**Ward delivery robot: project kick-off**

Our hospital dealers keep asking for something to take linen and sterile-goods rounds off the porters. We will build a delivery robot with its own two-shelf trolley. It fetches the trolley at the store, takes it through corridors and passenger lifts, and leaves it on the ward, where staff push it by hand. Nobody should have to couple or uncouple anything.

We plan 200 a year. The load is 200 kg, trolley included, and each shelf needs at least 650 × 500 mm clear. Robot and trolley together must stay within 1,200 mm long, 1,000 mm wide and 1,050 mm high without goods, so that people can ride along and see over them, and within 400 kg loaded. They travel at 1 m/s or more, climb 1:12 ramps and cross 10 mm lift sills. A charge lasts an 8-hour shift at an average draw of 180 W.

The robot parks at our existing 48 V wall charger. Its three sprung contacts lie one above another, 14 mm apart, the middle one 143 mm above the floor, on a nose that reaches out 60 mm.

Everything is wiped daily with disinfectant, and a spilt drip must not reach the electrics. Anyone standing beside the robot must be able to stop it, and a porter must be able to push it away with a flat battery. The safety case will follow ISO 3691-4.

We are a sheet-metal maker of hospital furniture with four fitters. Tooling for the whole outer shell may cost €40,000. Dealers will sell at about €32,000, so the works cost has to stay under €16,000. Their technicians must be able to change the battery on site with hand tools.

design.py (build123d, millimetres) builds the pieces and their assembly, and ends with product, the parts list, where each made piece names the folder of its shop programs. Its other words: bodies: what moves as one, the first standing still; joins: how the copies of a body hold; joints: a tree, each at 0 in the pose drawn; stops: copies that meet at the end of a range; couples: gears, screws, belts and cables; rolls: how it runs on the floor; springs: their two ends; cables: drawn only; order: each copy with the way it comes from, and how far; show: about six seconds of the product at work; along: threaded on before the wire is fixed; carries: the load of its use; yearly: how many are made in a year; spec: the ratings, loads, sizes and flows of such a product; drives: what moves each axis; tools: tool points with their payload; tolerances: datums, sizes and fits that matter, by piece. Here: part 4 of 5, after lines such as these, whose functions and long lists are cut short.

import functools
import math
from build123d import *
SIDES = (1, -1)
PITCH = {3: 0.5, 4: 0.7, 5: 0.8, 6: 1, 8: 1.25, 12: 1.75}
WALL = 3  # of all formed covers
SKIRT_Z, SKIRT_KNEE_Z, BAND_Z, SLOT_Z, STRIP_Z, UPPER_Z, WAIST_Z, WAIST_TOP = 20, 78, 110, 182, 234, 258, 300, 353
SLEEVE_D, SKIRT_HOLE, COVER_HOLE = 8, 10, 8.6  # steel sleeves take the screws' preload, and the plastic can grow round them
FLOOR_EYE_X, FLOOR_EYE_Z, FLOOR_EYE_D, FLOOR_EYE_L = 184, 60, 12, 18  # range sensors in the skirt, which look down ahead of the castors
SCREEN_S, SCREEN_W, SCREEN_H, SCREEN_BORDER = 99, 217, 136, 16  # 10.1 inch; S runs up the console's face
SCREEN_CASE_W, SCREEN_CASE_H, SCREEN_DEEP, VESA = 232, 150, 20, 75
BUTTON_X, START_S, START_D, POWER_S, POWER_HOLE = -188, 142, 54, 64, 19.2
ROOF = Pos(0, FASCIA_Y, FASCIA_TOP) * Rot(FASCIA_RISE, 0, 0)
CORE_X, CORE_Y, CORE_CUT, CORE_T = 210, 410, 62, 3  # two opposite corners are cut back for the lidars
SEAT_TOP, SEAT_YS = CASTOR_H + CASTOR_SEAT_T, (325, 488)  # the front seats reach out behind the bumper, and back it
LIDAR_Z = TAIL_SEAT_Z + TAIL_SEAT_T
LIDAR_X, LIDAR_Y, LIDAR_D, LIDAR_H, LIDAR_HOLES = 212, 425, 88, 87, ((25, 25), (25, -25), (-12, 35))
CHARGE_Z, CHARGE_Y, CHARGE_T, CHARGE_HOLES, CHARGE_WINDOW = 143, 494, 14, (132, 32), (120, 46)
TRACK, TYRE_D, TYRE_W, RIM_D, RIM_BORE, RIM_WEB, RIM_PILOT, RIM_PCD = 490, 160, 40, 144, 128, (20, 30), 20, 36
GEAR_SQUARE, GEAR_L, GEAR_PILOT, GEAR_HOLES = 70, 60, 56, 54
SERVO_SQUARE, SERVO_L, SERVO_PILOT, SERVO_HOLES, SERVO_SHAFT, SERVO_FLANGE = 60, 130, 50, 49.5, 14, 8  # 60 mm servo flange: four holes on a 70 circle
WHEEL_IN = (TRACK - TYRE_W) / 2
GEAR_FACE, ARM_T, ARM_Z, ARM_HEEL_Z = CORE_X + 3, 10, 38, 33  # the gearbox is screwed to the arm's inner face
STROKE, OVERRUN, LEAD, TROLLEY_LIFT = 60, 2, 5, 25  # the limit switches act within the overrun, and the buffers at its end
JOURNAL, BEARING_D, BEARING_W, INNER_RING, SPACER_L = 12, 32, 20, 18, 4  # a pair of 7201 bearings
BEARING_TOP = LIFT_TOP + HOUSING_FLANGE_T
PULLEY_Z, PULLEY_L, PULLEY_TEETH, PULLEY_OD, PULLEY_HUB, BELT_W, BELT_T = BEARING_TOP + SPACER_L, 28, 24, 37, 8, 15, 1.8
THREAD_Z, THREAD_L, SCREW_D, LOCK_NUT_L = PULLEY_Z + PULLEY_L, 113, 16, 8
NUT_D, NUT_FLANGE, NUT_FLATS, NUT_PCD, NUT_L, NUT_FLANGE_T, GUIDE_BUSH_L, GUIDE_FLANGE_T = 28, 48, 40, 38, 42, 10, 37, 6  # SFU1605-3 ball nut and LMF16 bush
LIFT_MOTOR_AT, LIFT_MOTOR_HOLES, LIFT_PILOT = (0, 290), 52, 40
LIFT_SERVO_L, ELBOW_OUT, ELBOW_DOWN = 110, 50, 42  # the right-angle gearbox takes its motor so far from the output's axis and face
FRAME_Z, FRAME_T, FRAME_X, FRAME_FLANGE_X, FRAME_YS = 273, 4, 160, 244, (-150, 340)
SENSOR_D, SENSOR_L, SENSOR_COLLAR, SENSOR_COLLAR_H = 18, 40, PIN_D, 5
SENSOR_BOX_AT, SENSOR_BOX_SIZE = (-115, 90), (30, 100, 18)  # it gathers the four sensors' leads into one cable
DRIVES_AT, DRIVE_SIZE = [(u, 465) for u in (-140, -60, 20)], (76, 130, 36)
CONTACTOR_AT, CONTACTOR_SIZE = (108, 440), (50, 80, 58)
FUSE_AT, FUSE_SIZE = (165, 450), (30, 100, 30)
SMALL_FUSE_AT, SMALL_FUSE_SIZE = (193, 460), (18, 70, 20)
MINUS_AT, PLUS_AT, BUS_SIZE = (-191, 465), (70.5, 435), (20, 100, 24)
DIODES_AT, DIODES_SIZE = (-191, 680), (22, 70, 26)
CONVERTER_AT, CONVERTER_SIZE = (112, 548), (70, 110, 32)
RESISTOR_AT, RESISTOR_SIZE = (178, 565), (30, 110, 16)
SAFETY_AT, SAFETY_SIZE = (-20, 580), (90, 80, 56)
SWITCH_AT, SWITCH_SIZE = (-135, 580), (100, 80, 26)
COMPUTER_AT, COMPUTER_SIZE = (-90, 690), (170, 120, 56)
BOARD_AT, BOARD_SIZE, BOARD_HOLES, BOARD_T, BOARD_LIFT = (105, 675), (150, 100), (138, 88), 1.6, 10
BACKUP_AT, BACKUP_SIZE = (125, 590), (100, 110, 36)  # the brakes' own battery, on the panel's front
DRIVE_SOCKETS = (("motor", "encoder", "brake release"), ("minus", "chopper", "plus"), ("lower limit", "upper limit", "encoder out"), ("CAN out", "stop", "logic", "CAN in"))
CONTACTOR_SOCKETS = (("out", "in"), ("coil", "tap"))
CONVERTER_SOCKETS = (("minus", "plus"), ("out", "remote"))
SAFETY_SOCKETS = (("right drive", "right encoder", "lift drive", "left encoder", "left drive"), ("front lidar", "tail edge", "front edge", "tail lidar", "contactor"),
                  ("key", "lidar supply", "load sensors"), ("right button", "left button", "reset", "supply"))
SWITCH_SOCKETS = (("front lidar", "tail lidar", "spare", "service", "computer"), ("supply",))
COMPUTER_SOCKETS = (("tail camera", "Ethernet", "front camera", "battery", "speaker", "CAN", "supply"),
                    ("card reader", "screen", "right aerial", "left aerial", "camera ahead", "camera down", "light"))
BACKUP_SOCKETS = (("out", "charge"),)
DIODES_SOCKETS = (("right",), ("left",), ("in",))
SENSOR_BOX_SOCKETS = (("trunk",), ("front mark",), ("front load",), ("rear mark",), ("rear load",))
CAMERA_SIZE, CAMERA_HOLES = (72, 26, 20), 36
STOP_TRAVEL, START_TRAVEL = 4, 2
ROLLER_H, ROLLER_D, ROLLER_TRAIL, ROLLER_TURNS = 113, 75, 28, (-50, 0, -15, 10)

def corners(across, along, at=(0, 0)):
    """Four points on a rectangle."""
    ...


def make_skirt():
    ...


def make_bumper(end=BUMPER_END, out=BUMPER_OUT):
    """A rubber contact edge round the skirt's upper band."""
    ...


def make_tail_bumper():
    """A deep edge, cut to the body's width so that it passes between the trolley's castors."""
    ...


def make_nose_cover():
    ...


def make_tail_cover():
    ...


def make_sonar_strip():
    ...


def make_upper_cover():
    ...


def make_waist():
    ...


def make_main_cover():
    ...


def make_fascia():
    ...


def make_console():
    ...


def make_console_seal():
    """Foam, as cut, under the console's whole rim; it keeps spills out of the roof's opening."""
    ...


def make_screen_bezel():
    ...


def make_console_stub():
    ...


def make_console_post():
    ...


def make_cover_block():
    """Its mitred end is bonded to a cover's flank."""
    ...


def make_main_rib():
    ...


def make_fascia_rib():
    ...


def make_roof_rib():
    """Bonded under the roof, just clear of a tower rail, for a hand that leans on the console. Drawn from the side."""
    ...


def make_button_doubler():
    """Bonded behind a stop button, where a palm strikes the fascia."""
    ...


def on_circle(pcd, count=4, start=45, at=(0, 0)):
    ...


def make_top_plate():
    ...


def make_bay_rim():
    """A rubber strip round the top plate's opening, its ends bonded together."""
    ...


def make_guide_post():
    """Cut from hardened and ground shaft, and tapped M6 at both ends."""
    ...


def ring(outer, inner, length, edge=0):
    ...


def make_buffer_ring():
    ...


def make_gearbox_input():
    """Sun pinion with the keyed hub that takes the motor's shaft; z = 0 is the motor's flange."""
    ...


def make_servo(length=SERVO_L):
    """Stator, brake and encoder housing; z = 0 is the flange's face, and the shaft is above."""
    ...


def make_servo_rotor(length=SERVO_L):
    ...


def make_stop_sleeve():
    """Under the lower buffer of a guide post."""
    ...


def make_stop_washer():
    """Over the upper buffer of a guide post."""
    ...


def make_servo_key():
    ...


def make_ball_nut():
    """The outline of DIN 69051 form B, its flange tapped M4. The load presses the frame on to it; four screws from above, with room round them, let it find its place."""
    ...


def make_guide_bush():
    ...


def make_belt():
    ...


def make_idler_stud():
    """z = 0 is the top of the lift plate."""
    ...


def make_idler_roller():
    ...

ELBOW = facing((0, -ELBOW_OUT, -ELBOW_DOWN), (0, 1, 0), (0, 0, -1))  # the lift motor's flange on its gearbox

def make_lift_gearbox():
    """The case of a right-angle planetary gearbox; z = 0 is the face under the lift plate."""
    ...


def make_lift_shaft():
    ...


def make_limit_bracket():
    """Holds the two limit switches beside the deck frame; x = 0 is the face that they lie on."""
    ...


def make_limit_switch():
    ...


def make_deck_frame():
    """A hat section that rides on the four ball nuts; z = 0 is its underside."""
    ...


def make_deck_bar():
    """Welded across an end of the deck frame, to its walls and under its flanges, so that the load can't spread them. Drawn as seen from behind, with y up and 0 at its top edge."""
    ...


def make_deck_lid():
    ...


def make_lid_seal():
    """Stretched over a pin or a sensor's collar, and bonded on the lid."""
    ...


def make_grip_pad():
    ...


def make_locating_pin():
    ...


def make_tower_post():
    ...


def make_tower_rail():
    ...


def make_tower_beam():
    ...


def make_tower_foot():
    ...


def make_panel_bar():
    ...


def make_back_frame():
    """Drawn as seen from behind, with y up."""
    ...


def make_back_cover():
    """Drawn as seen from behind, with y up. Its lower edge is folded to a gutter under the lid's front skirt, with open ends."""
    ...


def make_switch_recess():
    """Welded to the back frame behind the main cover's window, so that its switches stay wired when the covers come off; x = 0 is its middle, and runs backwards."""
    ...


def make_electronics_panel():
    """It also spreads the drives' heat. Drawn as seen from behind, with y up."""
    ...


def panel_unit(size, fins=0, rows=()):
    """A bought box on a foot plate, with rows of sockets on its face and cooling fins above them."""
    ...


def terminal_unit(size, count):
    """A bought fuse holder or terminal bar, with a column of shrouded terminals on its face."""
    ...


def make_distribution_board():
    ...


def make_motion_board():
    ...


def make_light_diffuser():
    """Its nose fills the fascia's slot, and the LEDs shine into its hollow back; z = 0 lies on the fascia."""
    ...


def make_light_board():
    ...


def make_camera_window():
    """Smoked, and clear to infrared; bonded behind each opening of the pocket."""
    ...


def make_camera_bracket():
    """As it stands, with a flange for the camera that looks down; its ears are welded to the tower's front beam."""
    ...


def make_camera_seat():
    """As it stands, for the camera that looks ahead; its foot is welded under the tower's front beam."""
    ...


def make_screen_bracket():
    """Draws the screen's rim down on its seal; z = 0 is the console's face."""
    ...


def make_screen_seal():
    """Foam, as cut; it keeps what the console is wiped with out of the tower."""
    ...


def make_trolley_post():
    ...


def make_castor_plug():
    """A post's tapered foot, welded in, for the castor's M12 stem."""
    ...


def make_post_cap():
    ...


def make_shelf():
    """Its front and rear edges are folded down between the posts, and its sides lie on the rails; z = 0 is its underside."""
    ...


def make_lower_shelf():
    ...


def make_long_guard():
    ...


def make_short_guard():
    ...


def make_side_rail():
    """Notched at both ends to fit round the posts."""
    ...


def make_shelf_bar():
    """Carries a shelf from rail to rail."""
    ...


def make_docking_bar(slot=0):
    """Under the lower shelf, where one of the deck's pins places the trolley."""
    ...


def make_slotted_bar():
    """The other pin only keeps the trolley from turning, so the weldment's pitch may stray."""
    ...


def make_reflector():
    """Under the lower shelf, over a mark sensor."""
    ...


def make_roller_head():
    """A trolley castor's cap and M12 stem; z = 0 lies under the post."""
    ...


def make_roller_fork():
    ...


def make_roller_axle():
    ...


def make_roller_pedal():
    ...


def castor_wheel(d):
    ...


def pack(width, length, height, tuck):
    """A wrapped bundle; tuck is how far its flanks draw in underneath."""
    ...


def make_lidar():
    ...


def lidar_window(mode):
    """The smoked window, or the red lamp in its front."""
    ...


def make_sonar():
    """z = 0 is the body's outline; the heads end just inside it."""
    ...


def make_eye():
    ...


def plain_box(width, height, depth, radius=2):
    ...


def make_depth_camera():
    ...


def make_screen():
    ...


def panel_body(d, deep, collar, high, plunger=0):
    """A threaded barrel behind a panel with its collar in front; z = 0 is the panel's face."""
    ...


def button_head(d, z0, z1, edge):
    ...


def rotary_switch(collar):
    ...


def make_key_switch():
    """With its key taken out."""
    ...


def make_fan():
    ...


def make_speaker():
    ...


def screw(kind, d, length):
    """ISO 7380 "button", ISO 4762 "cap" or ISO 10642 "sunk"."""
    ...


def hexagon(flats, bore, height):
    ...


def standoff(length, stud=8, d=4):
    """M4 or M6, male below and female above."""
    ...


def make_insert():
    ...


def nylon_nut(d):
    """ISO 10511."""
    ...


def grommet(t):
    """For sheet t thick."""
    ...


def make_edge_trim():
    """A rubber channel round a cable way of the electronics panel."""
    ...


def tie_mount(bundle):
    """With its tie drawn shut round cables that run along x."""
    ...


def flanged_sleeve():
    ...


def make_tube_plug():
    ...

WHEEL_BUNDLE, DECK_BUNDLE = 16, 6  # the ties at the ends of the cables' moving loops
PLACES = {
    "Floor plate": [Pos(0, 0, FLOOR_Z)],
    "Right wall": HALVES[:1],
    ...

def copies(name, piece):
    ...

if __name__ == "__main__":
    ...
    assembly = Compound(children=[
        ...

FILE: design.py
        *copies("Ball nut", make_ball_nut()),  # Ball nut
        *copies("Lock nut", hexagon(17, JOURNAL, LOCK_NUT_L)),  # Lock nut
        *copies("Lift gearbox", make_lift_gearbox()),  # Lift gearbox
        *copies("Lift gearbox output", make_lift_shaft()),  # Lift gearbox output
        *copies("Lift gearbox input", make_gearbox_input()),  # Lift gearbox input
        *copies("Lift motor", make_servo(LIFT_SERVO_L)),  # Lift motor
        *copies("Lift motor rotor", make_servo_rotor(LIFT_SERVO_L)),  # Lift motor rotor
        *copies("Lift motor key", make_servo_key()),  # Lift motor key
        *copies("Lift motor screw", screw("cap", 5, 20)),  # Lift motor screw
        *copies("Lift gearbox screw", screw("button", 5, 16)),  # Lift gearbox screw
        *copies("Idler stud", make_idler_stud()),  # Idler stud
        *copies("Idler roller", make_idler_roller()),  # Idler roller
        *copies("Idler nut", nylon_nut(8)),  # Idler nut
        *copies("Lift belt", make_belt()),  # Lift belt
        *copies("Guide post", make_guide_post()),  # Guide post
        *copies("Stop sleeve", make_stop_sleeve()),  # Stop sleeve
        *copies("Buffer ring", make_buffer_ring()),  # Buffer ring
        *copies("Stop washer", make_stop_washer()),  # Stop washer
        *copies("Guide screw", screw("button", 6, 16)),  # Guide screw
        *copies("Guide bush", make_guide_bush()),  # Guide bush
        *copies("Bush screw", screw("button", 4, 10)),  # Bush screw
        *copies("Ball nut screw", screw("button", 4, 12)),  # Ball nut screw
        *copies("Limit bracket", make_limit_bracket()),  # Limit bracket
        *copies("Limit switch", make_limit_switch()),  # Limit switch
        *copies("Limit switch screw", screw("button", 4, 8)),  # Limit switch screw
        *copies("Limit bracket screw", screw("button", 5, 10)),  # Limit bracket screw
        *copies("Lift plate screw", screw("button", 6, 12)),  # Lift plate screw
        *copies("Deck frame", make_deck_frame()),  # Deck frame
        *copies("Deck bar", make_deck_bar()),  # Deck bar
        *copies("Deck grommet", grommet(FRAME_T)),  # Deck grommet
        *copies("Deck cable tie", tie_mount(DECK_BUNDLE)),  # Deck cable tie
        *copies("Deck lid", make_deck_lid()),  # Deck lid
        *copies("Lid screw, thread lock", screw("button", 4, 8)),  # Lid screw, thread lock
        *copies("Grip pad", make_grip_pad()),  # Grip pad
        *copies("Lid seal", make_lid_seal()),  # Lid seal
        *copies("Locating pin", make_locating_pin()),  # Locating pin
        *copies("Pin screw, thread lock", screw("button", 6, 12)),  # Pin screw, thread lock
        *copies("Load sensor", panel_body(SENSOR_D, SENSOR_L, SENSOR_COLLAR, SENSOR_COLLAR_H)),  # Load sensor
        *copies("Mark sensor", panel_body(SENSOR_D, SENSOR_L, SENSOR_COLLAR, SENSOR_COLLAR_H)),  # Mark sensor
        *copies("Sensor nut", hexagon(24, SENSOR_D, 4)),  # Sensor nut
        *copies("Sensor box", panel_unit(SENSOR_BOX_SIZE, 0, SENSOR_BOX_SOCKETS)),  # Sensor box
        *copies("Sensor box screw", screw("button", 4, 8)),  # Sensor box screw
        *copies("Nose cover", make_nose_cover()),  # Nose cover
        *copies("Tail cover", make_tail_cover()),  # Tail cover
        *copies("Ledge sleeve", flanged_sleeve()),  # Ledge sleeve
        *copies("Ledge screw", screw("button", 5, 10)),  # Ledge screw
        *copies("Lidar", make_lidar()),  # Lidar
        *copies("Lidar window", lidar_window(Mode.SUBTRACT)),  # Lidar window
        *copies("Lidar lamp", lidar_window(Mode.INTERSECT)),  # Lidar lamp
        *copies("Lidar standoff", standoff(LIDAR_Z - SEAT_TOP, 10, 6)),  # Lidar standoff
        *copies("Lidar screw", screw("button", 6, 16)),  # Lidar screw
        *copies("Skirt", make_skirt()),  # Skirt
        *copies("Bumper", make_bumper()),  # Bumper
        *copies("Tail bumper", make_tail_bumper()),  # Tail bumper
        *copies("Floor sensor", panel_body(FLOOR_EYE_D, FLOOR_EYE_L, FLOOR_EYE_D + 3, 1.5)),  # Floor sensor
        *copies("Skirt sleeve", flanged_sleeve()),  # Skirt sleeve
        *copies("Skirt screw", screw("button", 5, 10)),  # Skirt screw
        *copies("Top plate", make_top_plate()),  # Top plate
        *copies("Top plate screw", screw("button", 6, 12)),  # Top plate screw
        *copies("Bay rim", make_bay_rim()),  # Bay rim
        *copies("Sonar strip", make_sonar_strip()),  # Sonar strip
        *copies("Sonar", make_sonar()),  # Sonar
        *copies("Cover sleeve", ring(SLEEVE_D, 6.3, WALL)),  # Cover sleeve
        *copies("Cover standoff", standoff(WAIST_Z - STRIP_Z - 2 * WALL, 10, 6)),  # Cover standoff
        *copies("Jam nut", hexagon(10, 6, 3)),  # Jam nut
        *copies("Upper cover", make_upper_cover()),  # Upper cover
        *copies("Docking camera", make_eye()),  # Docking camera
        *copies("Waist standoff", standoff(WAIST_TOP - WAIST_Z - WALL, 10, 6)),  # Waist standoff
        *copies("Cover screw", screw("button", 6, 10)),  # Cover screw
        *copies("Waist", make_waist()),  # Waist
        *copies("Waist screw", screw("button", 6, 10)),  # Waist screw
        *copies("Tower foot", make_tower_foot()),  # Tower foot
        *copies("Tower post", make_tower_post()),  # Tower post
        *copies("Tower rail", make_tower_rail()),  # Tower rail
        *copies("Tower beam", make_tower_beam()),  # Tower beam
        *copies("Panel bar", make_panel_bar()),  # Panel bar
        *copies("Back frame", make_back_frame()),  # Back frame

        *copies("Switch recess", make_switch_recess()),  # Switch recess
        *copies("Camera bracket", make_camera_bracket()),  # Camera bracket
        *copies("Camera seat", make_camera_seat()),  # Camera seat
        *copies("Tube plug", make_tube_plug()),  # Tube plug
        *copies("Tower screw", screw("button", 6, 20)),  # Tower screw
        *copies("Depth camera", make_depth_camera()),  # Depth camera
        *copies("Camera screw", screw("button", 4, 8)),  # Camera screw
        *copies("Camera window", make_camera_window()),  # Camera window
        *copies("Electronics panel", make_electronics_panel()),  # Electronics panel
        *copies("Edge trim", make_edge_trim()),  # Edge trim
        *copies("Servo drive", panel_unit(DRIVE_SIZE, 7, DRIVE_SOCKETS)),  # Servo drive
        *copies("Contactor", panel_unit(CONTACTOR_SIZE, 0, CONTACTOR_SOCKETS)),  # Contactor
        *copies("Main fuse", terminal_unit(FUSE_SIZE, 2)),  # Main fuse
        *copies("Converter fuse", terminal_unit(SMALL_FUSE_SIZE, 2)),  # Converter fuse
        *copies("Minus bar", terminal_unit(BUS_SIZE, 5)),  # Minus bar
        *copies("Plus bar", terminal_unit(BUS_SIZE, 5)),  # Plus bar
        *copies("Diode module", panel_unit(DIODES_SIZE, 0, DIODES_SOCKETS)),  # Diode module
        *copies("Converter", panel_unit(CONVERTER_SIZE, 6, CONVERTER_SOCKETS)),  # Converter
        *copies("Braking resistor", panel_unit(RESISTOR_SIZE, 3)),  # Braking resistor
        *copies("Safety controller", panel_unit(SAFETY_SIZE, 0, SAFETY_SOCKETS)),  # Safety controller
        *copies("Ethernet switch", panel_unit(SWITCH_SIZE, 0, SWITCH_SOCKETS)),  # Ethernet switch
        *copies("Computer", panel_unit(COMPUTER_SIZE, 16, COMPUTER_SOCKETS)),  # Computer
        *copies("Brake battery", panel_unit(BACKUP_SIZE, 0, BACKUP_SOCKETS)),  # Brake battery
        *copies("Unit screw, nylon patch", screw("button", 4, 8)),  # Unit screw, nylon patch
        *copies("Board standoff", standoff(BOARD_LIFT, 6)),  # Board standoff
        *copies("Distribution board", make_distribution_board()),  # Distribution board
        *copies("Motion board", make_motion_board()),  # Motion board
        *copies("Board screw", screw("button", 4, 8)),  # Board screw
        *copies("Panel screw", screw("button", 5, 12)),  # Panel screw
        *copies("Main cover", make_main_cover()),  # Main cover
        *copies("Fascia", make_fascia()),  # Fascia
        *copies("Main rib", make_main_rib()),  # Main rib
        *copies("Fascia rib", make_fascia_rib()),  # Fascia rib
        *copies("Roof rib", make_roof_rib()),  # Roof rib
        *copies("Button doubler", make_button_doubler()),  # Button doubler
        *copies("Cover block", make_cover_block()),  # Cover block
        *copies("Insert", make_insert()),  # Insert
        *copies("Block screw", screw("sunk", 4, 12)),  # Block screw
        *copies("Light diffuser", make_light_diffuser()),  # Light diffuser
        *copies("Light board", make_light_board()),  # Light board
        *copies("Light screw", screw("button", 3, 10)),  # Light screw
        *copies("Aerial", plain_box(70, 20, 2)),  # Aerial
        *copies("Stop button", panel_body(22, 40, 30, 5, STOP_TRAVEL)),  # Stop button
        *copies("Stop button head", button_head(36, 5 + STOP_TRAVEL, 20, 5)),  # Stop button head
        *copies("Button nut", hexagon(27, 22, 5)),  # Button nut
        *copies("Console", make_console()),  # Console
        *copies("Console seal", make_console_seal()),  # Console seal
        *copies("Console stub", make_console_stub()),  # Console stub
        *copies("Console post", make_console_post()),  # Console post
        *copies("Console screw", screw("button", 4, 12)),  # Console screw
        *copies("Screen seal", make_screen_seal()),  # Screen seal
        *copies("Screen bezel", make_screen_bezel()),  # Screen bezel
        *copies("Touch screen", make_screen()),  # Touch screen
        *copies("Screen glass", plain_box(SCREEN_W, SCREEN_H, 1, 0.5)),  # Screen glass
        *copies("Screen bracket", make_screen_bracket()),  # Screen bracket
        *copies("Screen screw", screw("button", 4, 10)),  # Screen screw
        *copies("Start button", panel_body(22, 30, START_D + 2, 3, START_TRAVEL)),  # Start button
        *copies("Start button dome", button_head(START_D, 3 + START_TRAVEL, 17, 11)),  # Start button dome
        *copies("Power button", panel_body(19, 22, 22, 3)),  # Power button
        *copies("Power button nut", hexagon(22, 19, 3)),  # Power button nut
        *copies("Card reader", plain_box(60, 44, 9)),  # Card reader
        *copies("Back cover", make_back_cover()),  # Back cover
        *copies("Fan", make_fan()),  # Fan
        *copies("Speaker", make_speaker()),  # Speaker
        *copies("Isolator", rotary_switch(44)),  # Isolator
        *copies("Brake release switch", make_key_switch()),  # Brake release switch
        *copies("Fan screw", screw("button", 4, 35)),  # Fan screw
        *copies("Speaker screw", screw("button", 4, 16)),  # Speaker screw
        *copies("Fitting nut", nylon_nut(4)),  # Fitting nut
        *copies("Back cover screw", screw("button", 4, 8)),  # Back cover screw
        *copies("Trolley post", make_trolley_post()),  # Trolley post
        *copies("Castor plug", make_castor_plug()),  # Castor plug
        *copies("Post cap", make_post_cap()),  # Post cap
        *copies("Lower shelf", make_lower_shelf()),  # Lower shelf
        *copies("Shelf", make_shelf()),  # Shelf
        *copies("Docking bar", make_docking_bar()),  # Docking bar
        *copies("Slotted bar", make_slotted_bar()),  # Slotted bar
        *copies("Shelf bar", make_shelf_bar()),  # Shelf bar
        *copies("Side rail", make_side_rail()),  # Side rail
        *copies("Reflector", make_reflector()),  # Reflector
        *copies("Long guard", make_long_guard()),  # Long guard
        *copies("Short guard", make_short_guard()),  # Short guard
        *copies("Trolley castor head", make_roller_head()),  # Trolley castor head
        *copies("Trolley castor fork", make_roller_fork()),  # Trolley castor fork
        *copies("Trolley castor axle", make_roller_axle()),  # Trolley castor axle
        *copies("Trolley castor pedal", make_roller_pedal()),  # Trolley castor pedal
        *copies("Trolley castor wheel", castor_wheel(ROLLER_D)),  # Trolley castor wheel
        *copies("Linen pack", pack(380, 400, 116, 0)),  # Linen pack
        *copies("Instrument pack", pack(350, 320, 120, 30)),  # Instrument pack
    ])


# ---------------------------------------------------------------- the product

def each(name, *numbers):
    """The names of a piece's copies: those with the given numbers, or all."""
    return [f"{name}-{k}" for k in numbers or range(1, len(PLACES[name]) + 1)]


def every(*names):
    return [copy for name in names for copy in each(name)]


def share(k, *names, of=2):
    """The k-th of so many equal shares of each piece's copies: one side's, or one corner's."""
    return [copy for name in names for copy in each(name)[(k - 1) * len(PLACES[name]) // of:k * len(PLACES[name]) // of]]


def pairs(firsts, seconds, how):
    """Joins copy with copy; a single second copy takes them all."""
    return [[a, b, how] for a, b in zip(firsts, seconds * len(firsts) if len(seconds) == 1 else seconds)]


def spot(place, *local):
    return [round(v, 3) for v in (place * Pos(*(local or (0, 0, 0)))).position]


def way(place, *local):
    return [round(b - a, 4) for a, b in zip(place.position, (place * Pos(*(local or (0, 0, 1)))).position)]


def put(names, side=(0, 0, 1), travel=40):
    return {"put": names, "from": list(side), "travel": travel}


def along(name, *numbers, out=1, travel=30, parts=()):
    """One step for each copy, which comes along its own z axis; parts of the same bought unit come with it."""
    return [put([f"{n}-{k}" for n in (name, *parts)], way(PLACES[name][k - 1], 0, 0, out), travel) for k in numbers or range(1, len(PLACES[name]) + 1)]


def group(name, *steps):
    return {"group": name, "steps": list(steps)}


def made(material, finish):
    return {"material": material, "finish": finish}


def bought(name, finish, grams, material="steel", threads=None, **more):
    return {"bought": name, "finish": finish, "material": material, "grams": grams, **({"threads": threads} if threads else {}), **more}


def thread(male, d, pitch, z0, z1, at=(0, 0), on=Location()):
    return [{"male": male, "d": d, "pitch": pitch, "from": spot(on, *at, z0), "to": spot(on, *at, z1)}]


def tapped(d, points, z0, z1, on=Location()):
    return [t for at in points for t in thread(False, d, PITCH[d], z0, z1, at, on)]


def standoffs(length, stud=8, d=4):
    return bought(f"male-female hexagon standoff M{d} x {length} + {stud}", "zinc steel", round(0.02 * d * d * length),
                  threads=thread(True, d, PITCH[d], -stud, 0) + thread(False, d, PITCH[d], length, length - min(10, length - 2)))


STEEL, STAINLESS, ALUMINIUM, ALUMINIUM_SHEET = "mild steel S235", "stainless steel 304", "aluminium 6061-T6", "aluminium 5052-H32"
PLASTIC = "PC-ABS V0"  # flame-retardant: the covers enclose the battery and the drives
GREY, WHITE, GLOSS, MATT = "#9a9aa2 paint", "#f2f2f5 paint", "#0c0d10 paint", "#26282b paint"
UP, DOWN, FRONT, REAR = (0, 0, 1), (0, 0, -1), (0, -1, 0), (0, 1, 0)
HANDS = ((1, "right"), (2, "left"))
FOUR = (1, 2, 3, 4)
CASTOR = "swivel castor, top plate 77 x 67, 75 x 25 polyurethane, 100 kg"
ROLLER = "medical swivel castor 75 x 25, stem M12 x 25, brake, 75 kg"
GEARBOX = "planetary gearbox 20:1, 70 square, flange output on two sealed bearings, lip seal, 40 N m"
SERVO = "servo motor 48 V 400 W, 1.27 N m, 3000 rpm, 60 frame, with encoder and 1.5 N m brake"
LIFT_GEARBOX = "right-angle planetary gearbox 20:1, 70 square, keyed 12 shaft, 25 N m"
LIFT_SERVO = "servo motor 48 V 200 W, 0.64 N m, 3000 rpm, 60 frame, with absolute encoder and 0.8 N m brake"
BALL_SCREW = "ball screw and nut 16 x 5, three circuits, thread 113 long, 7.5 kN, ends and flange machined to order"
BEARINGS = "pair of sealed angular contact ball bearings 7201, back to back, 12 x 32 x 20"
IDLER = "smooth belt idler 32 x 19 on ball bearings, stud M8"
SCANNER = "safety laser scanner (lidar) 24 V 6 W, 270 degrees, with system plug and Ethernet socket"
SCREEN = "touch screen 10.1 inch, 24 V 8 W, open frame"
STOP = "emergency stop button 22 mm, 36 mm head, twist release, 3 NC"
START = "lit dome push button 22 mm, 54 mm head, 24 V, 2 NO"

# The screws of wheels, rockers, castors and lift are set with thread lock; those that pass or enter plastic have a nylon patch.
PIECES = {
    "Floor plate": made(STEEL, GREY),
    "Right wall": made(STEEL, GREY),
    "Left wall": made(STEEL, GREY),
    "Front wall": made(STEEL, GREY),
    "Tail wall": made(STEEL, GREY),
    "Castor seat": made(STEEL, GREY),
    "Tail seat": made(STEEL, GREY),
    "Bumper bar": made(STEEL, GREY),
    "Ledge rail": made(STEEL, GREY),
    "Lug": made(STEEL, GREY),
    "Clinch nut": {"bought": "CLINCH M6"},
    "Grommet": bought("open rubber grommet for a 32 hole in 3 mm sheet, bore 26", "black rubber", 3, "rubber EPDM"),
    "Wheel cable tie": bought("self-adhesive tie mount 20 x 20 with tie 4.8 x 200", "black plastic", 3, "PA6"),
    "Floor hatch": made(STEEL, "zinc steel"),
    "Hatch screw, thread lock": {"bought": "ISO7380 M4x8"},
    "Castor plate": bought(CASTOR, "zinc steel", 153),
    "Castor fork": bought(CASTOR, "zinc steel", 194),
    "Castor wheel": bought(CASTOR, "dark grey rubber", 87, "polyurethane"),
    "Castor screw": {"bought": "ISO7380 M8x10"},
    "Rocker axle": made("structural steel S355", GREY),
    "Rocker arm": made(STEEL, GREY),
    "Rocker hub": made(STEEL, GREY),
    "Rocker pad": made(STEEL, GREY),
    "Spring seat": made(STEEL, GREY),
    "Rocker bush": bought("flanged composite bush 20 x 23 x 16.5, flange 30", "bronze", 16, "steel and PTFE"),
    "Axle cap": made(STEEL, "zinc steel"),
    "Axle screw, thread lock": {"bought": "ISO7380 M8x20"},
    "Rocker buffer": made("rubber NBR", "black rubber"),
    "Wheel spring": made("spring steel", "blackened steel"),
    "Wheel gearbox": bought(GEARBOX, "blackened steel", 1050, threads=tapped(5, corners(GEAR_HOLES, GEAR_HOLES), 0, -14) + tapped(5, corners(SERVO_HOLES, SERVO_HOLES), -GEAR_L, 14 - GEAR_L)),
    "Gearbox output": bought(GEARBOX, "bright steel", 560, threads=tapped(5, on_circle(RIM_PCD, 6, 0), WHEEL_IN + RIM_WEB[0] - GEAR_FACE, WHEEL_IN + RIM_WEB[0] - GEAR_FACE - 14)),
    "Gearbox input": bought(GEARBOX, "bright steel", 100),
    "Wheel motor": bought(SERVO, "black paint", 1350, "aluminium"),
    "Wheel motor rotor": bought(SERVO, "bright steel", 430),
    "Motor key": bought("parallel key DIN 6885 A 5 x 5 x 18", "bright steel", 3),
    "Motor screw": {"bought": "ISO4762 M5x20"},
    "Gearbox screw": {"bought": "ISO4762 M5x20"},
    "Wheel rim": made(ALUMINIUM, "aluminium"),
    "Tyre": made("TPU", "dark grey rubber"),
    "Wheel screw": {"bought": "ISO4762 M5x20"},
    "Battery tray": made(STEEL, "zinc steel"),
    "Battery": bought("lithium iron phosphate battery 48 V 30 Ah, case and plugs IP65, with protection board, thermistor, and charge gauge on CAN with built-in terminator", "#20324e plastic", 14000, "ABS"),
    "Battery pad": made("foam", "black rubber"),
    "Battery strap": made(STEEL, "zinc steel"),
    "Strap screw": {"bought": "ISO7380 M5x12"},
    "Charge standoff": standoffs(CHARGE_Y - CHARGE_T - CORE_Y),
    "Standoff nut": {"bought": "ISO4032 M4"},
    "Charge block": made("PA6-GF30 V0", "black plastic"),
    "Charge strip": made("copper", "nickel"),
    "Contact screw": {"bought": "ISO10642 M3x20"},
    "Contact sleeve": bought("brass spacer sleeve 6 x 3.2 x 11", "brass", 1.9, "brass"),
    "Ring terminal": bought("crimp ring terminal M3, 2.5 mm2, tinned copper", "nickel", 1.2, "copper"),
    "Contact washer": {"bought": "ISO7089 M3"},
    "Contact nut": {"bought": "ISO10511 M3"},
    "Charge block screw": {"bought": "ISO7380 M4x12"},
    "Lift plate": made(STEEL, "zinc steel"),
    "Bearing housing": made(ALUMINIUM, "anodised aluminium"),
    "Bearing outer ring": bought(BEARINGS, "bright steel", 56),
    "Bearing inner ring": bought(BEARINGS, "bright steel", 20),
    "Bearing retainer": made(STEEL, "zinc steel"),
    "Housing screw": {"bought": "ISO7380 M5x16"},
    "Pulley spacer": made("free-cutting steel 11SMnPb30", "blackened steel"),
    "Pulley": bought("timing pulley HTD 5M, 24 teeth, 15 mm belt, bore 12, keyway", "aluminium", 59, "aluminium", [{"male": False, "d": 5, "pitch": 0.8, "from": [0, -6, PULLEY_HUB / 2], "to": [0, -13.5, PULLEY_HUB / 2]}]),
    "Key": bought("parallel key DIN 6885 A 4 x 4 x 18", "bright steel", 2),
    "Set screw": {"bought": "ISO4026 M5x6"},
    "Ball screw": bought(BALL_SCREW, "bright steel", 235, threads=thread(True, SCREW_D, LEAD, 0, THREAD_L) + thread(True, JOURNAL, 1, BEARING_TOP - BEARING_W - LOCK_NUT_L - 2 - THREAD_Z, BEARING_TOP - BEARING_W + 1 - THREAD_Z)),
    "Ball nut": bought(BALL_SCREW, "grey steel", 190, threads=thread(False, SCREW_D, LEAD, -NUT_FLANGE_T, NUT_L - NUT_FLANGE_T) + tapped(4, on_circle(NUT_PCD), 0, -NUT_FLANGE_T)),
    "Lock nut": bought("self-locking bearing nut M12 x 1", "blackened steel", 9, threads=thread(False, JOURNAL, 1, 0, LOCK_NUT_L)),
    "Lift gearbox": bought(LIFT_GEARBOX, "blackened steel", 1150, "aluminium", tapped(5, corners(LIFT_MOTOR_HOLES, LIFT_MOTOR_HOLES), 0, -14) + tapped(5, corners(SERVO_HOLES, SERVO_HOLES), 0, 14, ELBOW)),
    "Lift gearbox output": bought(LIFT_GEARBOX, "bright steel", 340),
    "Lift gearbox input": bought(LIFT_GEARBOX, "bright steel", 100),
    "Lift motor": bought(LIFT_SERVO, "black paint", 1050, "aluminium"),
    "Lift motor rotor": bought(LIFT_SERVO, "bright steel", 310),
    "Lift motor key": bought("parallel key DIN 6885 A 5 x 5 x 18", "bright steel", 3),
    "Lift motor screw": {"bought": "ISO4762 M5x20"},
    "Lift gearbox screw": {"bought": "ISO7380 M5x16"},
    "Idler stud": bought(IDLER, "blackened steel", 70, threads=thread(True, 8, 1.25, -16, -2)),
    "Idler roller": bought(IDLER, "bright steel", 70),
    "Idler nut": {"bought": "ISO7040 M8"},
    "Lift belt": bought("timing belt HTD 5M, 5 mm pitch, 15 wide, endless, 1800 long", "black rubber", 97, "rubber", flexible=True),
    "Guide post": made("hardened shaft steel", "bright steel"),
    "Stop sleeve": made(ALUMINIUM, "aluminium"),
    "Buffer ring": made("rubber NBR", "black rubber"),
    "Stop washer": made(STEEL, "zinc steel"),
    "Guide screw": {"bought": "ISO7380 M6x16"},
    "Guide bush": bought("linear ball bush 16 x 28 x 37, flanged, 774 N", "bright steel", 120),
    "Bush screw": {"bought": "ISO7380 M4x10"},
    "Ball nut screw": {"bought": "ISO7380 M4x12"},
    "Limit bracket": made(STEEL, "zinc steel"),
    "Limit switch": bought("inductive limit switch 24 V, flat, 5 mm range", "yellow plastic", 25, "PBT", tapped(4, [(14, 0), (-14, 0)], 0, 8)),
    "Limit switch screw": {"bought": "ISO7380 M4x8"},
    "Limit bracket screw": {"bought": "ISO7380 M5x10"},
    "Lift plate screw": {"bought": "ISO7380 M6x12"},
    "Deck frame": made(STEEL, GREY),
    "Deck bar": made(STEEL, GREY),
    "Deck grommet": bought("open rubber grommet for a 32 hole in 4 mm sheet, bore 26", "black rubber", 3, "rubber EPDM"),
    "Deck cable tie": bought("self-adhesive tie mount 20 x 20 with tie 4.8 x 120", "black plastic", 2, "PA6"),
    "Deck lid": made(STAINLESS, "stainless steel"),
    "Lid screw, thread lock": {"bought": "ISO7380 M4x8", "finish": "stainless steel"},
    "Grip pad": made("rubber NBR", "black rubber"),
    "Lid seal": made("rubber NBR", "black rubber"),
    "Locating pin": made(STAINLESS, "stainless steel"),
    "Pin screw, thread lock": {"bought": "ISO7380 M6x12"},
    "Load sensor": bought("inductive proximity sensor M18, 24 V", "nickel", 45, "brass", thread(True, SENSOR_D, 1, -SENSOR_L, 0)),
    "Mark sensor": bought("polarised reflex light sensor M18, 24 V, 2 mm spot", "dark red plastic", 30, "PBT", thread(True, SENSOR_D, 1, -SENSOR_L, 0)),
    "Sensor nut": bought("panel nut M18 x 1", "nickel", 8, "brass", thread(False, SENSOR_D, 1, 0, 4)),
    "Sensor box": bought("sensor distribution box, four M8 ports and an M12 trunk socket, 24 V, IP67", "black plastic", 70, "PBT"),
    "Sensor box screw": {"bought": "ISO7380 M4x8"},
    "Nose cover": made(PLASTIC, WHITE),
    "Tail cover": made(PLASTIC, WHITE),
    "Ledge sleeve": bought("flanged compression limiter M5, 8 x 3", "zinc steel", 3),
    "Ledge screw": {"bought": "ISO7380 M5x10", "finish": "stainless steel"},
    "Lidar": bought(SCANNER, "black plastic", 620, "aluminium", tapped(6, [(x, -y) for x, y in LIDAR_HOLES], 0, 13)),
    "Lidar window": bought(SCANNER, "#2b2226 plastic", 60, "PC"),
    "Lidar lamp": bought(SCANNER, "#ff2840 plastic", 5, "PC"),
    "Lidar standoff": standoffs(LIDAR_Z - SEAT_TOP, 10, 6),
    "Lidar screw": {"bought": "ISO7380 M6x16"},
    "Skirt": made(PLASTIC, "#17181b paint"),
    "Bumper": bought("safety contact edge, EPDM, 28 x 14, 8k2, cut to 1030", "black rubber", 320, "rubber EPDM"),
    "Tail bumper": bought("safety contact edge, hollow EPDM, 28 x 46, 8k2, trips at 6 mm, 30 mm of overtravel, cut to 620", "black rubber", 330, "rubber EPDM"),
    "Floor sensor": bought("infrared range sensor 12 mm, 24 V, RS-485 in and out", "#5c5f66 plastic", 6, "PBT"),
    "Skirt sleeve": bought("flanged compression limiter M5, 8 x 3", "zinc steel", 3),
    "Skirt screw": {"bought": "ISO7380 M5x10"},
    "Top plate": made(STEEL, GREY),
    "Top plate screw": {"bought": "ISO7380 M6x12"},
    "Bay rim": bought("self-adhesive closed-cell EPDM strip 10 x 10, cut to 2400", "black rubber", 40, "rubber EPDM"),
    "Sonar strip": made(PLASTIC, GLOSS),
    "Sonar": bought("ultrasonic sensor, two 16 mm heads, 24 V", "#5c5f66 plastic", 14, "PBT"),
    "Cover sleeve": bought("compression limiter M6, 8 x 3", "zinc steel", 0.5),
    "Cover standoff": standoffs(WAIST_Z - STRIP_Z - 2 * WALL, 10, 6),
    "Jam nut": {"bought": "ISO4035 M6"},
    "Upper cover": made(PLASTIC, WHITE),
    "Docking camera": bought("docking camera module, USB, 5 V 1 W", "black plastic", 12, "ABS"),
    "Waist standoff": standoffs(WAIST_TOP - WAIST_Z - WALL, 10, 6),
    "Cover screw": {"bought": "ISO7380 M6x10", "finish": "stainless steel"},
    "Waist": made(PLASTIC, GLOSS),
    "Waist screw": {"bought": "ISO7380 M6x10"},
    "Tower foot": made(STEEL, GREY),
    "Tower post": made(STEEL, GREY),
    "Tower rail": made(STEEL, GREY),
    "Tower beam": made(STEEL, GREY),
    "Panel bar": made(STEEL, GREY),
    "Back frame": made(STEEL, GREY),
    "Switch recess": made(STEEL, GREY),
    "Camera bracket": made(STEEL, GREY),
    "Camera seat": made(STEEL, GREY),
    "Tube plug": bought("ribbed plug for square tube 25 x 1.5", "black plastic", 4, "LDPE"),
    "Tower screw": {"bought": "ISO7380 M6x20"},
    "Depth camera": bought("depth camera, field 87 x 58 degrees, USB 3, 5 V 3 W", "aluminium", 60, "aluminium", tapped(4, [(s * CAMERA_HOLES / 2, 0) for s in SIDES], 0, 8)),
    "Camera screw": {"bought": "ISO7380 M4x8"},
    "Camera window": made("PC", "#17151c plastic"),
    "Electronics panel": made(ALUMINIUM_SHEET, "aluminium"),
    "Edge trim": bought("edge trim for 6 mm plate, cut to 170", "black rubber", 4, "rubber EPDM"),
    "Servo drive": bought("servo drive 48 V, 12 A, 36 A peak, 24 V logic supply, CANopen in and out with selectable terminator, safe torque off, limit inputs, encoder output, brake output with forced-release input", "black paint", 390, "aluminium"),
    "Contactor": bought("DC contactor 48 V 100 A with precharge, coil 24 V with diode", "black plastic", 380, "PA6"),
    "Main fuse": bought("fuse holder with 40 A 58 V slow fuse", "dark grey plastic", 70, "PA6"),
    "Converter fuse": bought("fuse holder with 10 A 58 V blade fuse", "dark grey plastic", 25, "PA6"),
    "Minus bar": bought("insulated terminal bar, five ways, 100 A", "black plastic", 90, "PA6"),
    "Plus bar": bought("insulated terminal bar, five ways, 100 A", "red plastic", 90, "PA6"),
    "Diode module": bought("diode module, two 3 A diodes with a common anode, plug-in terminals", "green plastic", 35, "PA6"),
    "Converter": bought("DC converter 48 V to 24 V, 10 A, remote input with 60 s off delay", "aluminium", 320, "aluminium"),
    "Braking resistor": bought("braking resistor 10 ohm 100 W, aluminium case", "gold", 110, "aluminium"),
    "Safety controller": bought("safety controller 24 V 4 W, two channels, with speed monitor, 8k2 edge inputs, and two scanner ports with supply and field-set outputs", "yellow plastic", 290, "PC"),
    "Ethernet switch": bought("Ethernet switch, five ports, 24 V 3 W", "blue paint", 210),
    "Computer": bought("fanless navigation computer 24 V 35 W, with Wi-Fi, six USB and two terminated CAN ports, and audio amplifier", "dark grey paint", 1300, "aluminium"),
    "Brake battery": bought("lithium iron phosphate back-up battery 24 V 1.5 Ah, with charger, 3 A fuse, protection board and thermistor", "#20324e plastic", 480, "ABS"),
    "Unit screw, nylon patch": {"bought": "ISO7380 M4x8"},
    "Board standoff": standoffs(BOARD_LIFT, 6),
    "Distribution board": made("FR4", "green"),
    "Motion board": made("FR4", "green"),
    "Board screw": {"bought": "ISO7380 M4x8"},
    "Panel screw": {"bought": "ISO7380 M5x12"},
    "Main cover": made(PLASTIC, WHITE),
    "Fascia": made(PLASTIC, GLOSS),
    "Main rib": made(PLASTIC, "black plastic"),
    "Fascia rib": made(PLASTIC, "black plastic"),
    "Roof rib": made(PLASTIC, "black plastic"),
    "Button doubler": made(PLASTIC, "black plastic"),
    "Cover block": made(PLASTIC, "black plastic"),
    "Insert": {"bought": "INSERT M4x8"},
    "Block screw": {"bought": "ISO10642 M4x12"},
    "Light diffuser": made("PC", "#3fe6f0 plastic"),
    "Light board": made("FR4", "white"),
    "Light screw": {"bought": "ISO7380 M3x10"},
    "Aerial": bought("self-adhesive dual-band Wi-Fi aerial", "black plastic", 6, "FR4"),
    "Stop button": bought(STOP, "black plastic", 36, "PA6", thread(True, 22, 1.5, -14, 0)),
    "Stop button head": bought(STOP, "red plastic", 14, "PA6"),
    "Button nut": bought("panel nut M22 x 1.5", "grey plastic", 4, "PA6", thread(False, 22, 1.5, 0, 5)),
    "Console": made(PLASTIC, MATT),
    "Console seal": made("foam", "black rubber"),
    "Console stub": made(PLASTIC, "black plastic"),
    "Console post": made(PLASTIC, "black plastic"),
    "Console screw": {"bought": "ISO7380 M4x12"},
    "Screen seal": made("foam", "black rubber"),
    "Screen bezel": made(PLASTIC, MATT),
    "Touch screen": bought(SCREEN, "#0c0d10 plastic", 620, "aluminium", tapped(4, corners(VESA, VESA), -SCREEN_DEEP, 8 - SCREEN_DEEP)),
    "Screen glass": bought(SCREEN, "#b9b4d0 plastic", 80, "glass"),
    "Screen bracket": made(STEEL, "zinc steel"),
    "Screen screw": {"bought": "ISO7380 M4x10"},
    "Start button": bought(START, "black plastic", 25, "PC", thread(True, 22, 1.5, -14, 0)),
    "Start button dome": bought(START, "#2f7bff plastic", 12, "PC"),
    "Power button": bought("latching stainless push button 19 mm, 24 V, 2 NO", "stainless steel", 18, "stainless steel", thread(True, 19, 1, -14, 0)),
    "Power button nut": bought("panel nut M19 x 1", "nickel", 4, "brass", thread(False, 19, 1, 0, 3)),
    "Card reader": bought("RFID card reader module, USB, 5 V 1 W", "black plastic", 25, "ABS"),
    "Back cover": made(ALUMINIUM_SHEET, WHITE),
    "Fan": bought("fan 80 x 25, 24 V 2 W", "black plastic", 85, "PBT"),
    "Speaker": bought("speaker 66 square, 4 ohm 5 W", "black paint", 110),
    "Isolator": bought("battery isolator switch 48 V 100 A, 22 mm mounting", "red plastic", 90, "PA6", thread(True, 22, 1.5, -14, 0)),
    "Brake release switch": bought("key switch 22 mm, spring return, key comes out only at rest, 24 V 6 A, 1 NO and 1 NC", "black plastic", 45, "PA6", thread(True, 22, 1.5, -14, 0)),
    "Fan screw": {"bought": "ISO7380 M4x35", "finish": "stainless steel"},
    "Speaker screw": {"bought": "ISO7380 M4x16", "finish": "stainless steel"},
    "Fitting nut": {"bought": "ISO10511 M4"},
    "Back cover screw": {"bought": "ISO7380 M4x8", "finish": "stainless steel"},
    "Trolley post": made(STAINLESS, "stainless steel"),
    "Castor plug": made(STAINLESS, "stainless steel"),
    "Post cap": made(STAINLESS, "stainless steel"),
    "Lower shelf": made(STAINLESS, "stainless steel"),
    "Shelf": made(STAINLESS, "stainless steel"),
    "Docking bar": made(STAINLESS, "stainless steel"),
    "Slotted bar": made(STAINLESS, "stainless steel"),
    "Shelf bar": made(STAINLESS, "stainless steel"),
    "Side rail": made(STAINLESS, "stainless steel"),
    "Reflector": bought("self-adhesive micro-prism reflector, round, 14", "white plastic", 0.5, "acrylic"),
    "Long guard": made(STAINLESS, "stainless steel"),
    "Short guard": made(STAINLESS, "stainless steel"),
    "Trolley castor head": bought(ROLLER, "dark grey paint", 70, threads=thread(True, 12, 1.75, 0, 25)),
    "Trolley castor fork": bought(ROLLER, "#e6e6e8 plastic", 90, "PA6"),
    "Trolley castor axle": bought(ROLLER, "dark grey paint", 20),
    "Trolley castor pedal": bought(ROLLER, "dark grey plastic", 12, "PA6"),
    "Trolley castor wheel": bought(ROLLER, "dark grey rubber", 100, "TPE"),
    "Linen pack": bought("wrapped sterile linen pack", "#6f9be0 fabric", 2500, "fabric", prop=True),
    "Instrument pack": bought("wrapped sterile instrument pack", "#6f9be0 fabric", 2500, "fabric", prop=True),
}
for name, piece in PIECES.items():
    if "bought" not in piece:
        piece["folder"] = name.lower().replace(" ", "_")


def drive_module(k):
    """The rocker is welded, coated and fitted out on the bench, and slid on to its journal. With its nose let down, the spring goes in by hand."""
    out, inward = (SIDES[k - 1], 0, 0), (-SIDES[k - 1], 0, 0)
    return [group(f"wheel {k}", {"put": share(k, "Wheel rim")}, {"put": share(k, "Tyre"), "in_place": "poured"}),  # injected round the primed rim in its mould
            group(f"motor {k}", {"put": share(k, "Wheel motor", "Wheel motor rotor")}, put(share(k, "Motor key"), (0, SIDES[k - 1], 0), 40)),
            group(f"rocker {k}", {"put": share(k, "Rocker arm")}, put(share(k, "Rocker hub"), out), put(share(k, "Rocker pad")), put(each("Spring seat", k)), *along("Rocker bush", 2 * k - 1, 2 * k),
                  put(share(k, "Wheel gearbox", "Gearbox output", "Gearbox input"), inward, 110), put(share(k, "Gearbox screw"), out),
                  put([f"@motor {k}"], inward, 50), put(share(k, "Motor screw"), inward), put([f"@wheel {k}"], out), put(share(k, "Wheel screw"), out)),
            put([f"@rocker {k}"], out, 260), put(share(k, "Axle cap"), out), put(share(k, "Axle screw, thread lock"), out), put(share(k, "Wheel spring"), out, 60)]


def half_covers(k):
    """The front or the rear half of skirt, sonar strip and upper cover."""
    sleeves = each("Cover sleeve")[6 * k - 6:]
    return [group(f"skirt {k}", {"put": share(k, "Skirt")}, put([every("Bumper", "Tail bumper")[k - 1]], DOWN, 100), *along("Floor sensor", 2 * k - 1, 2 * k)),
            put([f"@skirt {k}"], DOWN, 120), put(share(k, "Skirt sleeve"), DOWN), put(share(k, "Skirt screw"), DOWN),
            group(f"strip {k}", {"put": share(k, "Sonar strip")}, *along("Sonar", 3 * k - 2, 3 * k - 1, 3 * k, out=-1, travel=20)), put([f"@strip {k}"]),
            put(sleeves[:6]), put(share(k, "Cover standoff")), put(share(k, "Jam nut"), DOWN, 15),
            group(f"upper {k}", {"put": share(k, "Upper cover")}, *along("Docking camera", k, out=-1)), put([f"@upper {k}"], UP, 60), put(sleeves[12:18])]


ORDER = [
    # The chassis is welded and coated
    {"put": each("Floor plate")}, put(every("Castor seat", "Tail seat")), *[put(each(f"{wall} wall"), UP, 220) for wall in ("Right", "Left", "Front", "Tail")], put(each("Bumper bar"), DOWN),
    put(each("Ledge rail", 1), (1, 0, 0)), put(each("Ledge rail", 2), (-1, 0, 0)), put(each("Spring seat", 3, 4), DOWN), put(each("Lug"), UP, 220), put(each("Rocker axle"), (1, 0, 0), 540),
    put(each("Clinch nut"), DOWN, 15), put(each("Rocker buffer", 1, 2), UP, 20), put(each("Rocker buffer", 3, 4), DOWN),
    *along("Grommet"), put(each("Wheel cable tie")), put(each("Floor hatch"), DOWN), put(each("Hatch screw, thread lock"), DOWN),
    *drive_module(1), *drive_module(2),
    *along("Castor plate", out=-1, travel=100, parts=("Castor fork", "Castor wheel")), put(each("Castor screw"), DOWN, 110),
    put(each("Charge standoff"), REAR), put(each("Standoff nut"), FRONT, 15),
    group("contacts", {"put": each("Charge block")}, put(each("Charge strip"), REAR), put(each("Contact sleeve"), FRONT), put(each("Contact screw"), REAR),
          put(each("Ring terminal"), FRONT), put(each("Contact washer"), FRONT), put(each("Contact nut"), FRONT)),
    put(["@contacts"], REAR), put(each("Charge block screw"), REAR),
    # The lift is built on its plate: each screw goes into its bearings by itself, the frame comes down on the loose nuts, and the bushes go on last
    group("deck frame", {"put": each("Deck frame")}, put(each("Deck bar", 1), FRONT), put(each("Deck bar", 2), REAR),
          *along("Deck grommet"), put(each("Deck cable tie", 2)), put(each("Sensor box")), put(each("Sensor box screw")),
          put(each("Locating pin")), put(each("Pin screw, thread lock"), DOWN), put(every("Load sensor", "Mark sensor"), UP, 50), put(each("Sensor nut"), DOWN, 50)),
    *[group(f"screw {k}", {"put": each("Ball screw", k) + each("Ball nut", k)}, put(each("Key", k), (1, 0, 0), 10), put(each("Pulley", k), DOWN, 70), put(each("Set screw", k), FRONT, 15)) for k in FOUR],
    group("lift motor", {"put": every("Lift motor", "Lift motor rotor")}, put(each("Lift motor key"), DOWN)),
    group("lift drive", {"put": every("Lift gearbox", "Lift gearbox output", "Lift gearbox input")}, put(["@lift motor"], FRONT, 50), put(each("Lift motor screw"), FRONT)),
    group("lift", {"put": each("Lift plate")}, put(each("Deck cable tie", 1), DOWN), put(each("Bearing housing")), *along("Bearing outer ring", parts=("Bearing inner ring",)), put(each("Bearing retainer")), put(each("Housing screw")),
          put(["@lift drive"], DOWN, 60), put(each("Lift gearbox screw")), put(each("Key", 5), (1, 0, 0), 10), put(each("Pulley", 5)), put(each("Set screw", 5), FRONT, 15),
          put(each("Pulley spacer")), *[put([f"@screw {k}"], UP, 60) for k in FOUR], put(each("Lock nut"), DOWN),
          *along("Idler stud", parts=("Idler roller",)), put(each("Idler nut"), DOWN),
          {"put": each("Lift belt"), "in_place": "wound"},  # endless: it is looped on to the pulleys with the idlers slack and the four nuts level
          put(each("Guide post")), put(each("Guide screw", *FOUR), DOWN), put(each("Stop sleeve"), UP, 160), put(each("Buffer ring", *FOUR), UP, 120),
          put(["@deck frame"], UP, 100), put(each("Guide bush"), UP, 60), put(each("Bush screw")), put(each("Ball nut screw"), UP, 50),
          put(each("Buffer ring")[4:]), put(each("Stop washer")), put(each("Guide screw")[4:]),
          group("limits", {"put": each("Limit bracket")}, put(each("Limit switch"), (-1, 0, 0)), put(each("Limit switch screw"), (1, 0, 0))), put(["@limits"], (1, 0, 0), 60), put(each("Limit bracket screw"))),
    # Base covers, from the bottom up
    put(each("Nose cover"), FRONT, 520), put(each("Tail cover"), REAR, 520), put(each("Ledge sleeve")), put(each("Ledge screw"), UP, 60),
    group("front lidar", {"put": share(1, "Lidar", "Lidar window", "Lidar lamp")}, put(each("Lidar standoff"), DOWN)), put(["@front lidar"], UP, 140),
    *along("Lidar", 2, travel=140, parts=("Lidar window", "Lidar lamp")), put(each("Lidar screw"), DOWN, 20),
    put(each("Top plate"), UP, 160), put(each("Top plate screw")), put(each("Bay rim")), *half_covers(1), *half_covers(2), put(each("Cover screw")), put(each("Waist standoff")), put(each("Waist")), put(each("Cover sleeve")[24:]), put(each("Waist screw")),
    # Tower
    group("tower", {"put": each("Tower beam", 1)}, put(each("Tower rail", 1), (1, 0, 0)), put(each("Tower rail", 2), (-1, 0, 0)), put(each("Tower beam", 2)), put(each("Tower post"), DOWN), put(each("Tower foot"), DOWN),
          put(each("Camera seat"), DOWN), put(each("Panel bar"), REAR), put(each("Camera bracket"), FRONT), put(each("Back frame"), REAR), put(each("Switch recess"), FRONT), put(each("Tube plug"), FRONT),
          *along("Depth camera"), *along("Camera screw", travel=12), put(every("Isolator", "Brake release switch"), (-1, 0, 0), 60), *along("Button nut", 4, 5, travel=50)),
    put(["@tower"], UP, 150), *[{"put": share(k, "Tower screw"), "path": [[0, 0, 150], [120 * SIDES[k - 1], 0, 0]]} for k in (1, 2)],
    group("electronics", {"put": each("Electronics panel")}, put(each("Edge trim"), REAR),
          put(every("Servo drive", "Contactor", "Main fuse", "Converter fuse", "Minus bar", "Plus bar", "Diode module", "Converter", "Braking resistor", "Safety controller", "Ethernet switch", "Computer") + share(1, "Board standoff"), REAR),
          put(each("Unit screw, nylon patch")[:-2], REAR), put(each("Distribution board"), REAR), put(share(1, "Board screw"), REAR),
          put(share(2, "Board standoff"), FRONT), put(each("Motion board"), FRONT), put(share(2, "Board screw"), FRONT), put(each("Brake battery"), FRONT), put(each("Unit screw, nylon patch")[-2:], FRONT)),
    put(["@electronics"], REAR, 220), put(each("Panel screw"), REAR),
    group("console", {"put": each("Console")}, *along("Console stub", out=-1), *along("Console post", out=-1, travel=90), *along("Insert", 9, 10, 11, 12),
          *along("Screen bezel"), *along("Screen seal"), *along("Touch screen", parts=("Screen glass",)), *along("Screen bracket", out=-1), *along("Screen screw"), *along("Start button", travel=50, parts=("Start button dome",)), *along("Button nut", 3),
          *along("Power button"), *along("Power button nut"), *along("Card reader")),
    group("fascia", {"put": each("Fascia")}, put(each("Cover block", 5, 6, 7, 8), REAR), put(each("Insert", 5, 6, 7, 8), REAR), put(each("Light diffuser"), REAR), put(each("Light board"), REAR),
          put(each("Light screw"), REAR), put(each("Aerial"), REAR), *along("Camera window", out=-1, travel=15), put(each("Fascia rib"), REAR), put(each("Roof rib"), DOWN),
          *along("Button doubler", out=-1), *along("Stop button", travel=50, parts=("Stop button head",)), *along("Button nut", 1, 2, travel=45),
          *along("Console seal"), put(["@console"], way(ROOF), 60), *along("Console screw")),
    put(["@fascia"], FRONT, 300), put(each("Block screw", 5, 6, 7, 8), REAR),
    group("main cover", {"put": each("Main cover")}, put(each("Cover block", *FOUR), REAR), put(each("Insert", *FOUR), REAR), put(each("Main rib"), REAR)),
    put(["@main cover"], FRONT, 300), put(each("Block screw", *FOUR), REAR),
    # The lift and the battery go in from above. For service the lift needs only the deck lid off; the battery needs that and the back cover, and lifts out with the robot on its wheels.
    put(["@lift"], UP, 240), put(each("Lift plate screw"), UP, 260),
    group("strap", {"put": each("Battery strap")}, put(each("Battery pad"), DOWN, 200)),
    group("battery", {"put": each("Battery tray")}, put(each("Battery")), put(["@strap"], UP, 220)),
    *[{"put": part, "path": [[0, 0, 380], [0, 400, 0]]} for part in (["@battery"], each("Strap screw"))],
    group("back cover", {"put": each("Back cover")}, put(every("Fan", "Speaker"), FRONT), put(every("Fan screw", "Speaker screw"), REAR), put(each("Fitting nut"), FRONT)),
    {"put": ["@back cover"], "path": [[0, 38, 0], [0, 0, 700]]}, put(each("Back cover screw"), REAR),
    group("lid", {"put": each("Deck lid")}, put(each("Grip pad"))), {"put": ["@lid"], "path": [[0, 0, 110], [0, 750, 0]]}, put(each("Lid screw, thread lock")), put(each("Lid seal")),
    # The trolley is welded, and set on the deck from above; in use the robot backs under it and lifts it
    *[group(f"leg {k}", {"put": each("Trolley post", k)}, put(each("Castor plug", k), DOWN), put(each("Post cap", k))) for k in FOUR],
    group("shelf 1", {"put": each("Side rail", 1)}, put(every("Docking bar", "Slotted bar"), (-1, 0, 0)), put(each("Side rail", 2), (-1, 0, 0)), put(each("Lower shelf"))),
    group("shelf 2", {"put": each("Side rail", 3)}, put(each("Shelf bar"), (-1, 0, 0)), put(each("Side rail", 4), (-1, 0, 0)), put(each("Shelf"))),
    group("trolley", {"put": ["@shelf 1"]}, put([f"@leg {k}" for k in FOUR], UP, 300), put(each("Long guard", 1), FRONT), put(each("Long guard", 2), REAR), put(each("Short guard", 1), (1, 0, 0)), put(each("Short guard", 2), (-1, 0, 0)),
          put(["@shelf 2"], UP, 120), put(each("Long guard", 3, 4), UP, 60), put(each("Short guard", 3, 4), UP, 60),
          *along("Trolley castor head", out=-1, parts=("Trolley castor fork", "Trolley castor axle", "Trolley castor pedal", "Trolley castor wheel")), put(each("Reflector"), DOWN)),
    put(["@trolley"], UP, 800), put(every("Linen pack", "Instrument pack"), UP, 100),
]

SIDE_WALLS, END_WALLS = every("Right wall", "Left wall"), every("Front wall", "Tail wall")
JOINS = [
    # MIG welds of the chassis, the deck frame and the tower frame, TIG welds of the trolley
    *pairs(SIDE_WALLS + END_WALLS, each("Floor plate"), "weld"), *pairs(SIDE_WALLS, END_WALLS[::-1], "weld"),
    *pairs(every("Castor seat", "Tail seat"), SIDE_WALLS * 2, "weld"), *pairs(every("Castor seat", "Tail seat"), each("Front wall", 1, 1) + each("Tail wall", 1, 1), "weld"), *pairs(each("Tail seat"), each("Bumper bar"), "weld"),

    *pairs(each("Ledge rail"), SIDE_WALLS, "weld"), *pairs(each("Lug"), each("Right wall", 1, 1) + each("Left wall", 1, 1), "weld"), *pairs(SIDE_WALLS, each("Rocker axle"), "weld"),
    *pairs(every("Rocker hub", "Rocker pad"), each("Rocker arm") * 2, "weld"), *pairs(each("Spring seat"), every("Rocker arm", "Ledge rail"), "weld"),
    *pairs(each("Deck bar"), each("Deck frame"), "weld"),
    *pairs(each("Tower post"), each("Tower foot", 1, 1, 2, 2), "weld"), *pairs(each("Tower post"), each("Tower rail", 1, 1, 2, 2), "weld"),
    *pairs(each("Tower beam", 1, 1, 2, 2), each("Tower rail", 1, 2, 1, 2), "weld"), *pairs(each("Panel bar", 1, 1, 2, 2), each("Tower post", 1, 3, 1, 3), "weld"),
    *pairs(each("Tower post", 2, 4), each("Back frame"), "weld"), *pairs(every("Camera bracket", "Camera seat"), each("Tower beam", 1), "weld"), ["Switch recess-1", "Back frame-1", "weld"],
    *pairs(each("Castor plug"), each("Trolley post"), "weld"), *pairs(each("Post cap"), each("Trolley post"), "weld"), *pairs(every("Docking bar", "Slotted bar"), each("Lower shelf"), "weld"),
    *pairs(each("Shelf bar"), each("Shelf"), "weld"), *[join for shelf in every("Lower shelf", "Shelf") for join in pairs(each("Trolley post"), [shelf], "weld")],
    *pairs(each("Side rail") * 2, each("Trolley post", 1, 2, 1, 2, 3, 4, 3, 4), "weld"), *pairs(each("Side rail"), each("Lower shelf") * 2 + each("Shelf") * 2, "weld"),
    *pairs(every("Docking bar", "Slotted bar", "Shelf bar") * 2, each("Side rail", 1, 1, 3, 3, 2, 2, 4, 4), "weld"),
    *pairs(each("Long guard") * 2, each("Trolley post", 1, 3, 1, 3, 2, 4, 2, 4), "weld"), *pairs(each("Short guard") * 2, each("Trolley post", 1, 2, 1, 2, 3, 4, 3, 4), "weld"),
    *pairs(each("Clinch nut"), each("Right wall") * 5 + each("Left wall") * 5, "press"),  # the sheet flows into a groove of each nut's shank
    *pairs(each("Insert"), every("Cover block", "Console stub", "Console post"), "press"),  # knurled, and melted in with a hot tip
    *pairs(each("Rocker bush"), each("Rocker hub", 1, 1, 2, 2), "press"), *pairs(each("Tube plug"), each("Tower rail"), "press"), *pairs(each("Tyre"), each("Wheel rim"), "overmould"),
    *pairs(each("Grommet"), each("Front wall", 1, 1) + each("Tail wall", 1, 1), "snap"), *pairs(each("Deck grommet"), each("Deck frame"), "snap"), *pairs(each("Edge trim"), each("Electronics panel"), "snap"),
    # Solvent cement between the plastic pieces, acrylic foam tape under rubber, foam and small units, retaining compound in the stop sleeves
    *pairs(each("Main rib"), each("Main cover"), "glue"), *pairs(every("Fascia rib", "Roof rib", "Button doubler", "Console seal"), each("Fascia"), "glue"), *pairs(every("Screen seal", "Screen bezel"), each("Console"), "glue"),
    *pairs(every("Wheel cable tie", "Deck cable tie"), each("Floor plate") * 2 + every("Lift plate", "Deck frame"), "glue"), *pairs(each("Reflector"), each("Lower shelf"), "glue"),
    *pairs(each("Cover block"), each("Main cover") * 4 + each("Fascia") * 4, "glue"), *pairs(every("Console stub", "Console post", "Card reader"), each("Console"), "glue"),
    *pairs(every("Light diffuser", "Aerial", "Camera window"), each("Fascia"), "glue"), *pairs(every("Bumper", "Tail bumper"), each("Skirt"), "glue"), *pairs(every("Grip pad", "Lid seal"), each("Deck lid"), "glue"),
    *pairs(each("Sonar"), each("Sonar strip", 1, 1, 1, 2, 2, 2), "glue"), *pairs(each("Docking camera"), each("Upper cover"), "glue"), ["Battery pad-1", "Battery strap-1", "glue"], ["Bay rim-1", "Top plate-1", "glue"],
    *pairs(each("Floor sensor"), each("Skirt", 1, 1, 2, 2), "glue"), *pairs(each("Rocker buffer"), each("Floor plate") * 2 + each("Ledge rail"), "glue"),
    *pairs(each("Stop sleeve"), each("Guide post"), "glue"), *pairs(each("Buffer ring"), every("Stop sleeve", "Stop washer"), "glue"),
    *pairs(every("Linen pack", "Instrument pack"), each("Shelf"), "rests"),
]
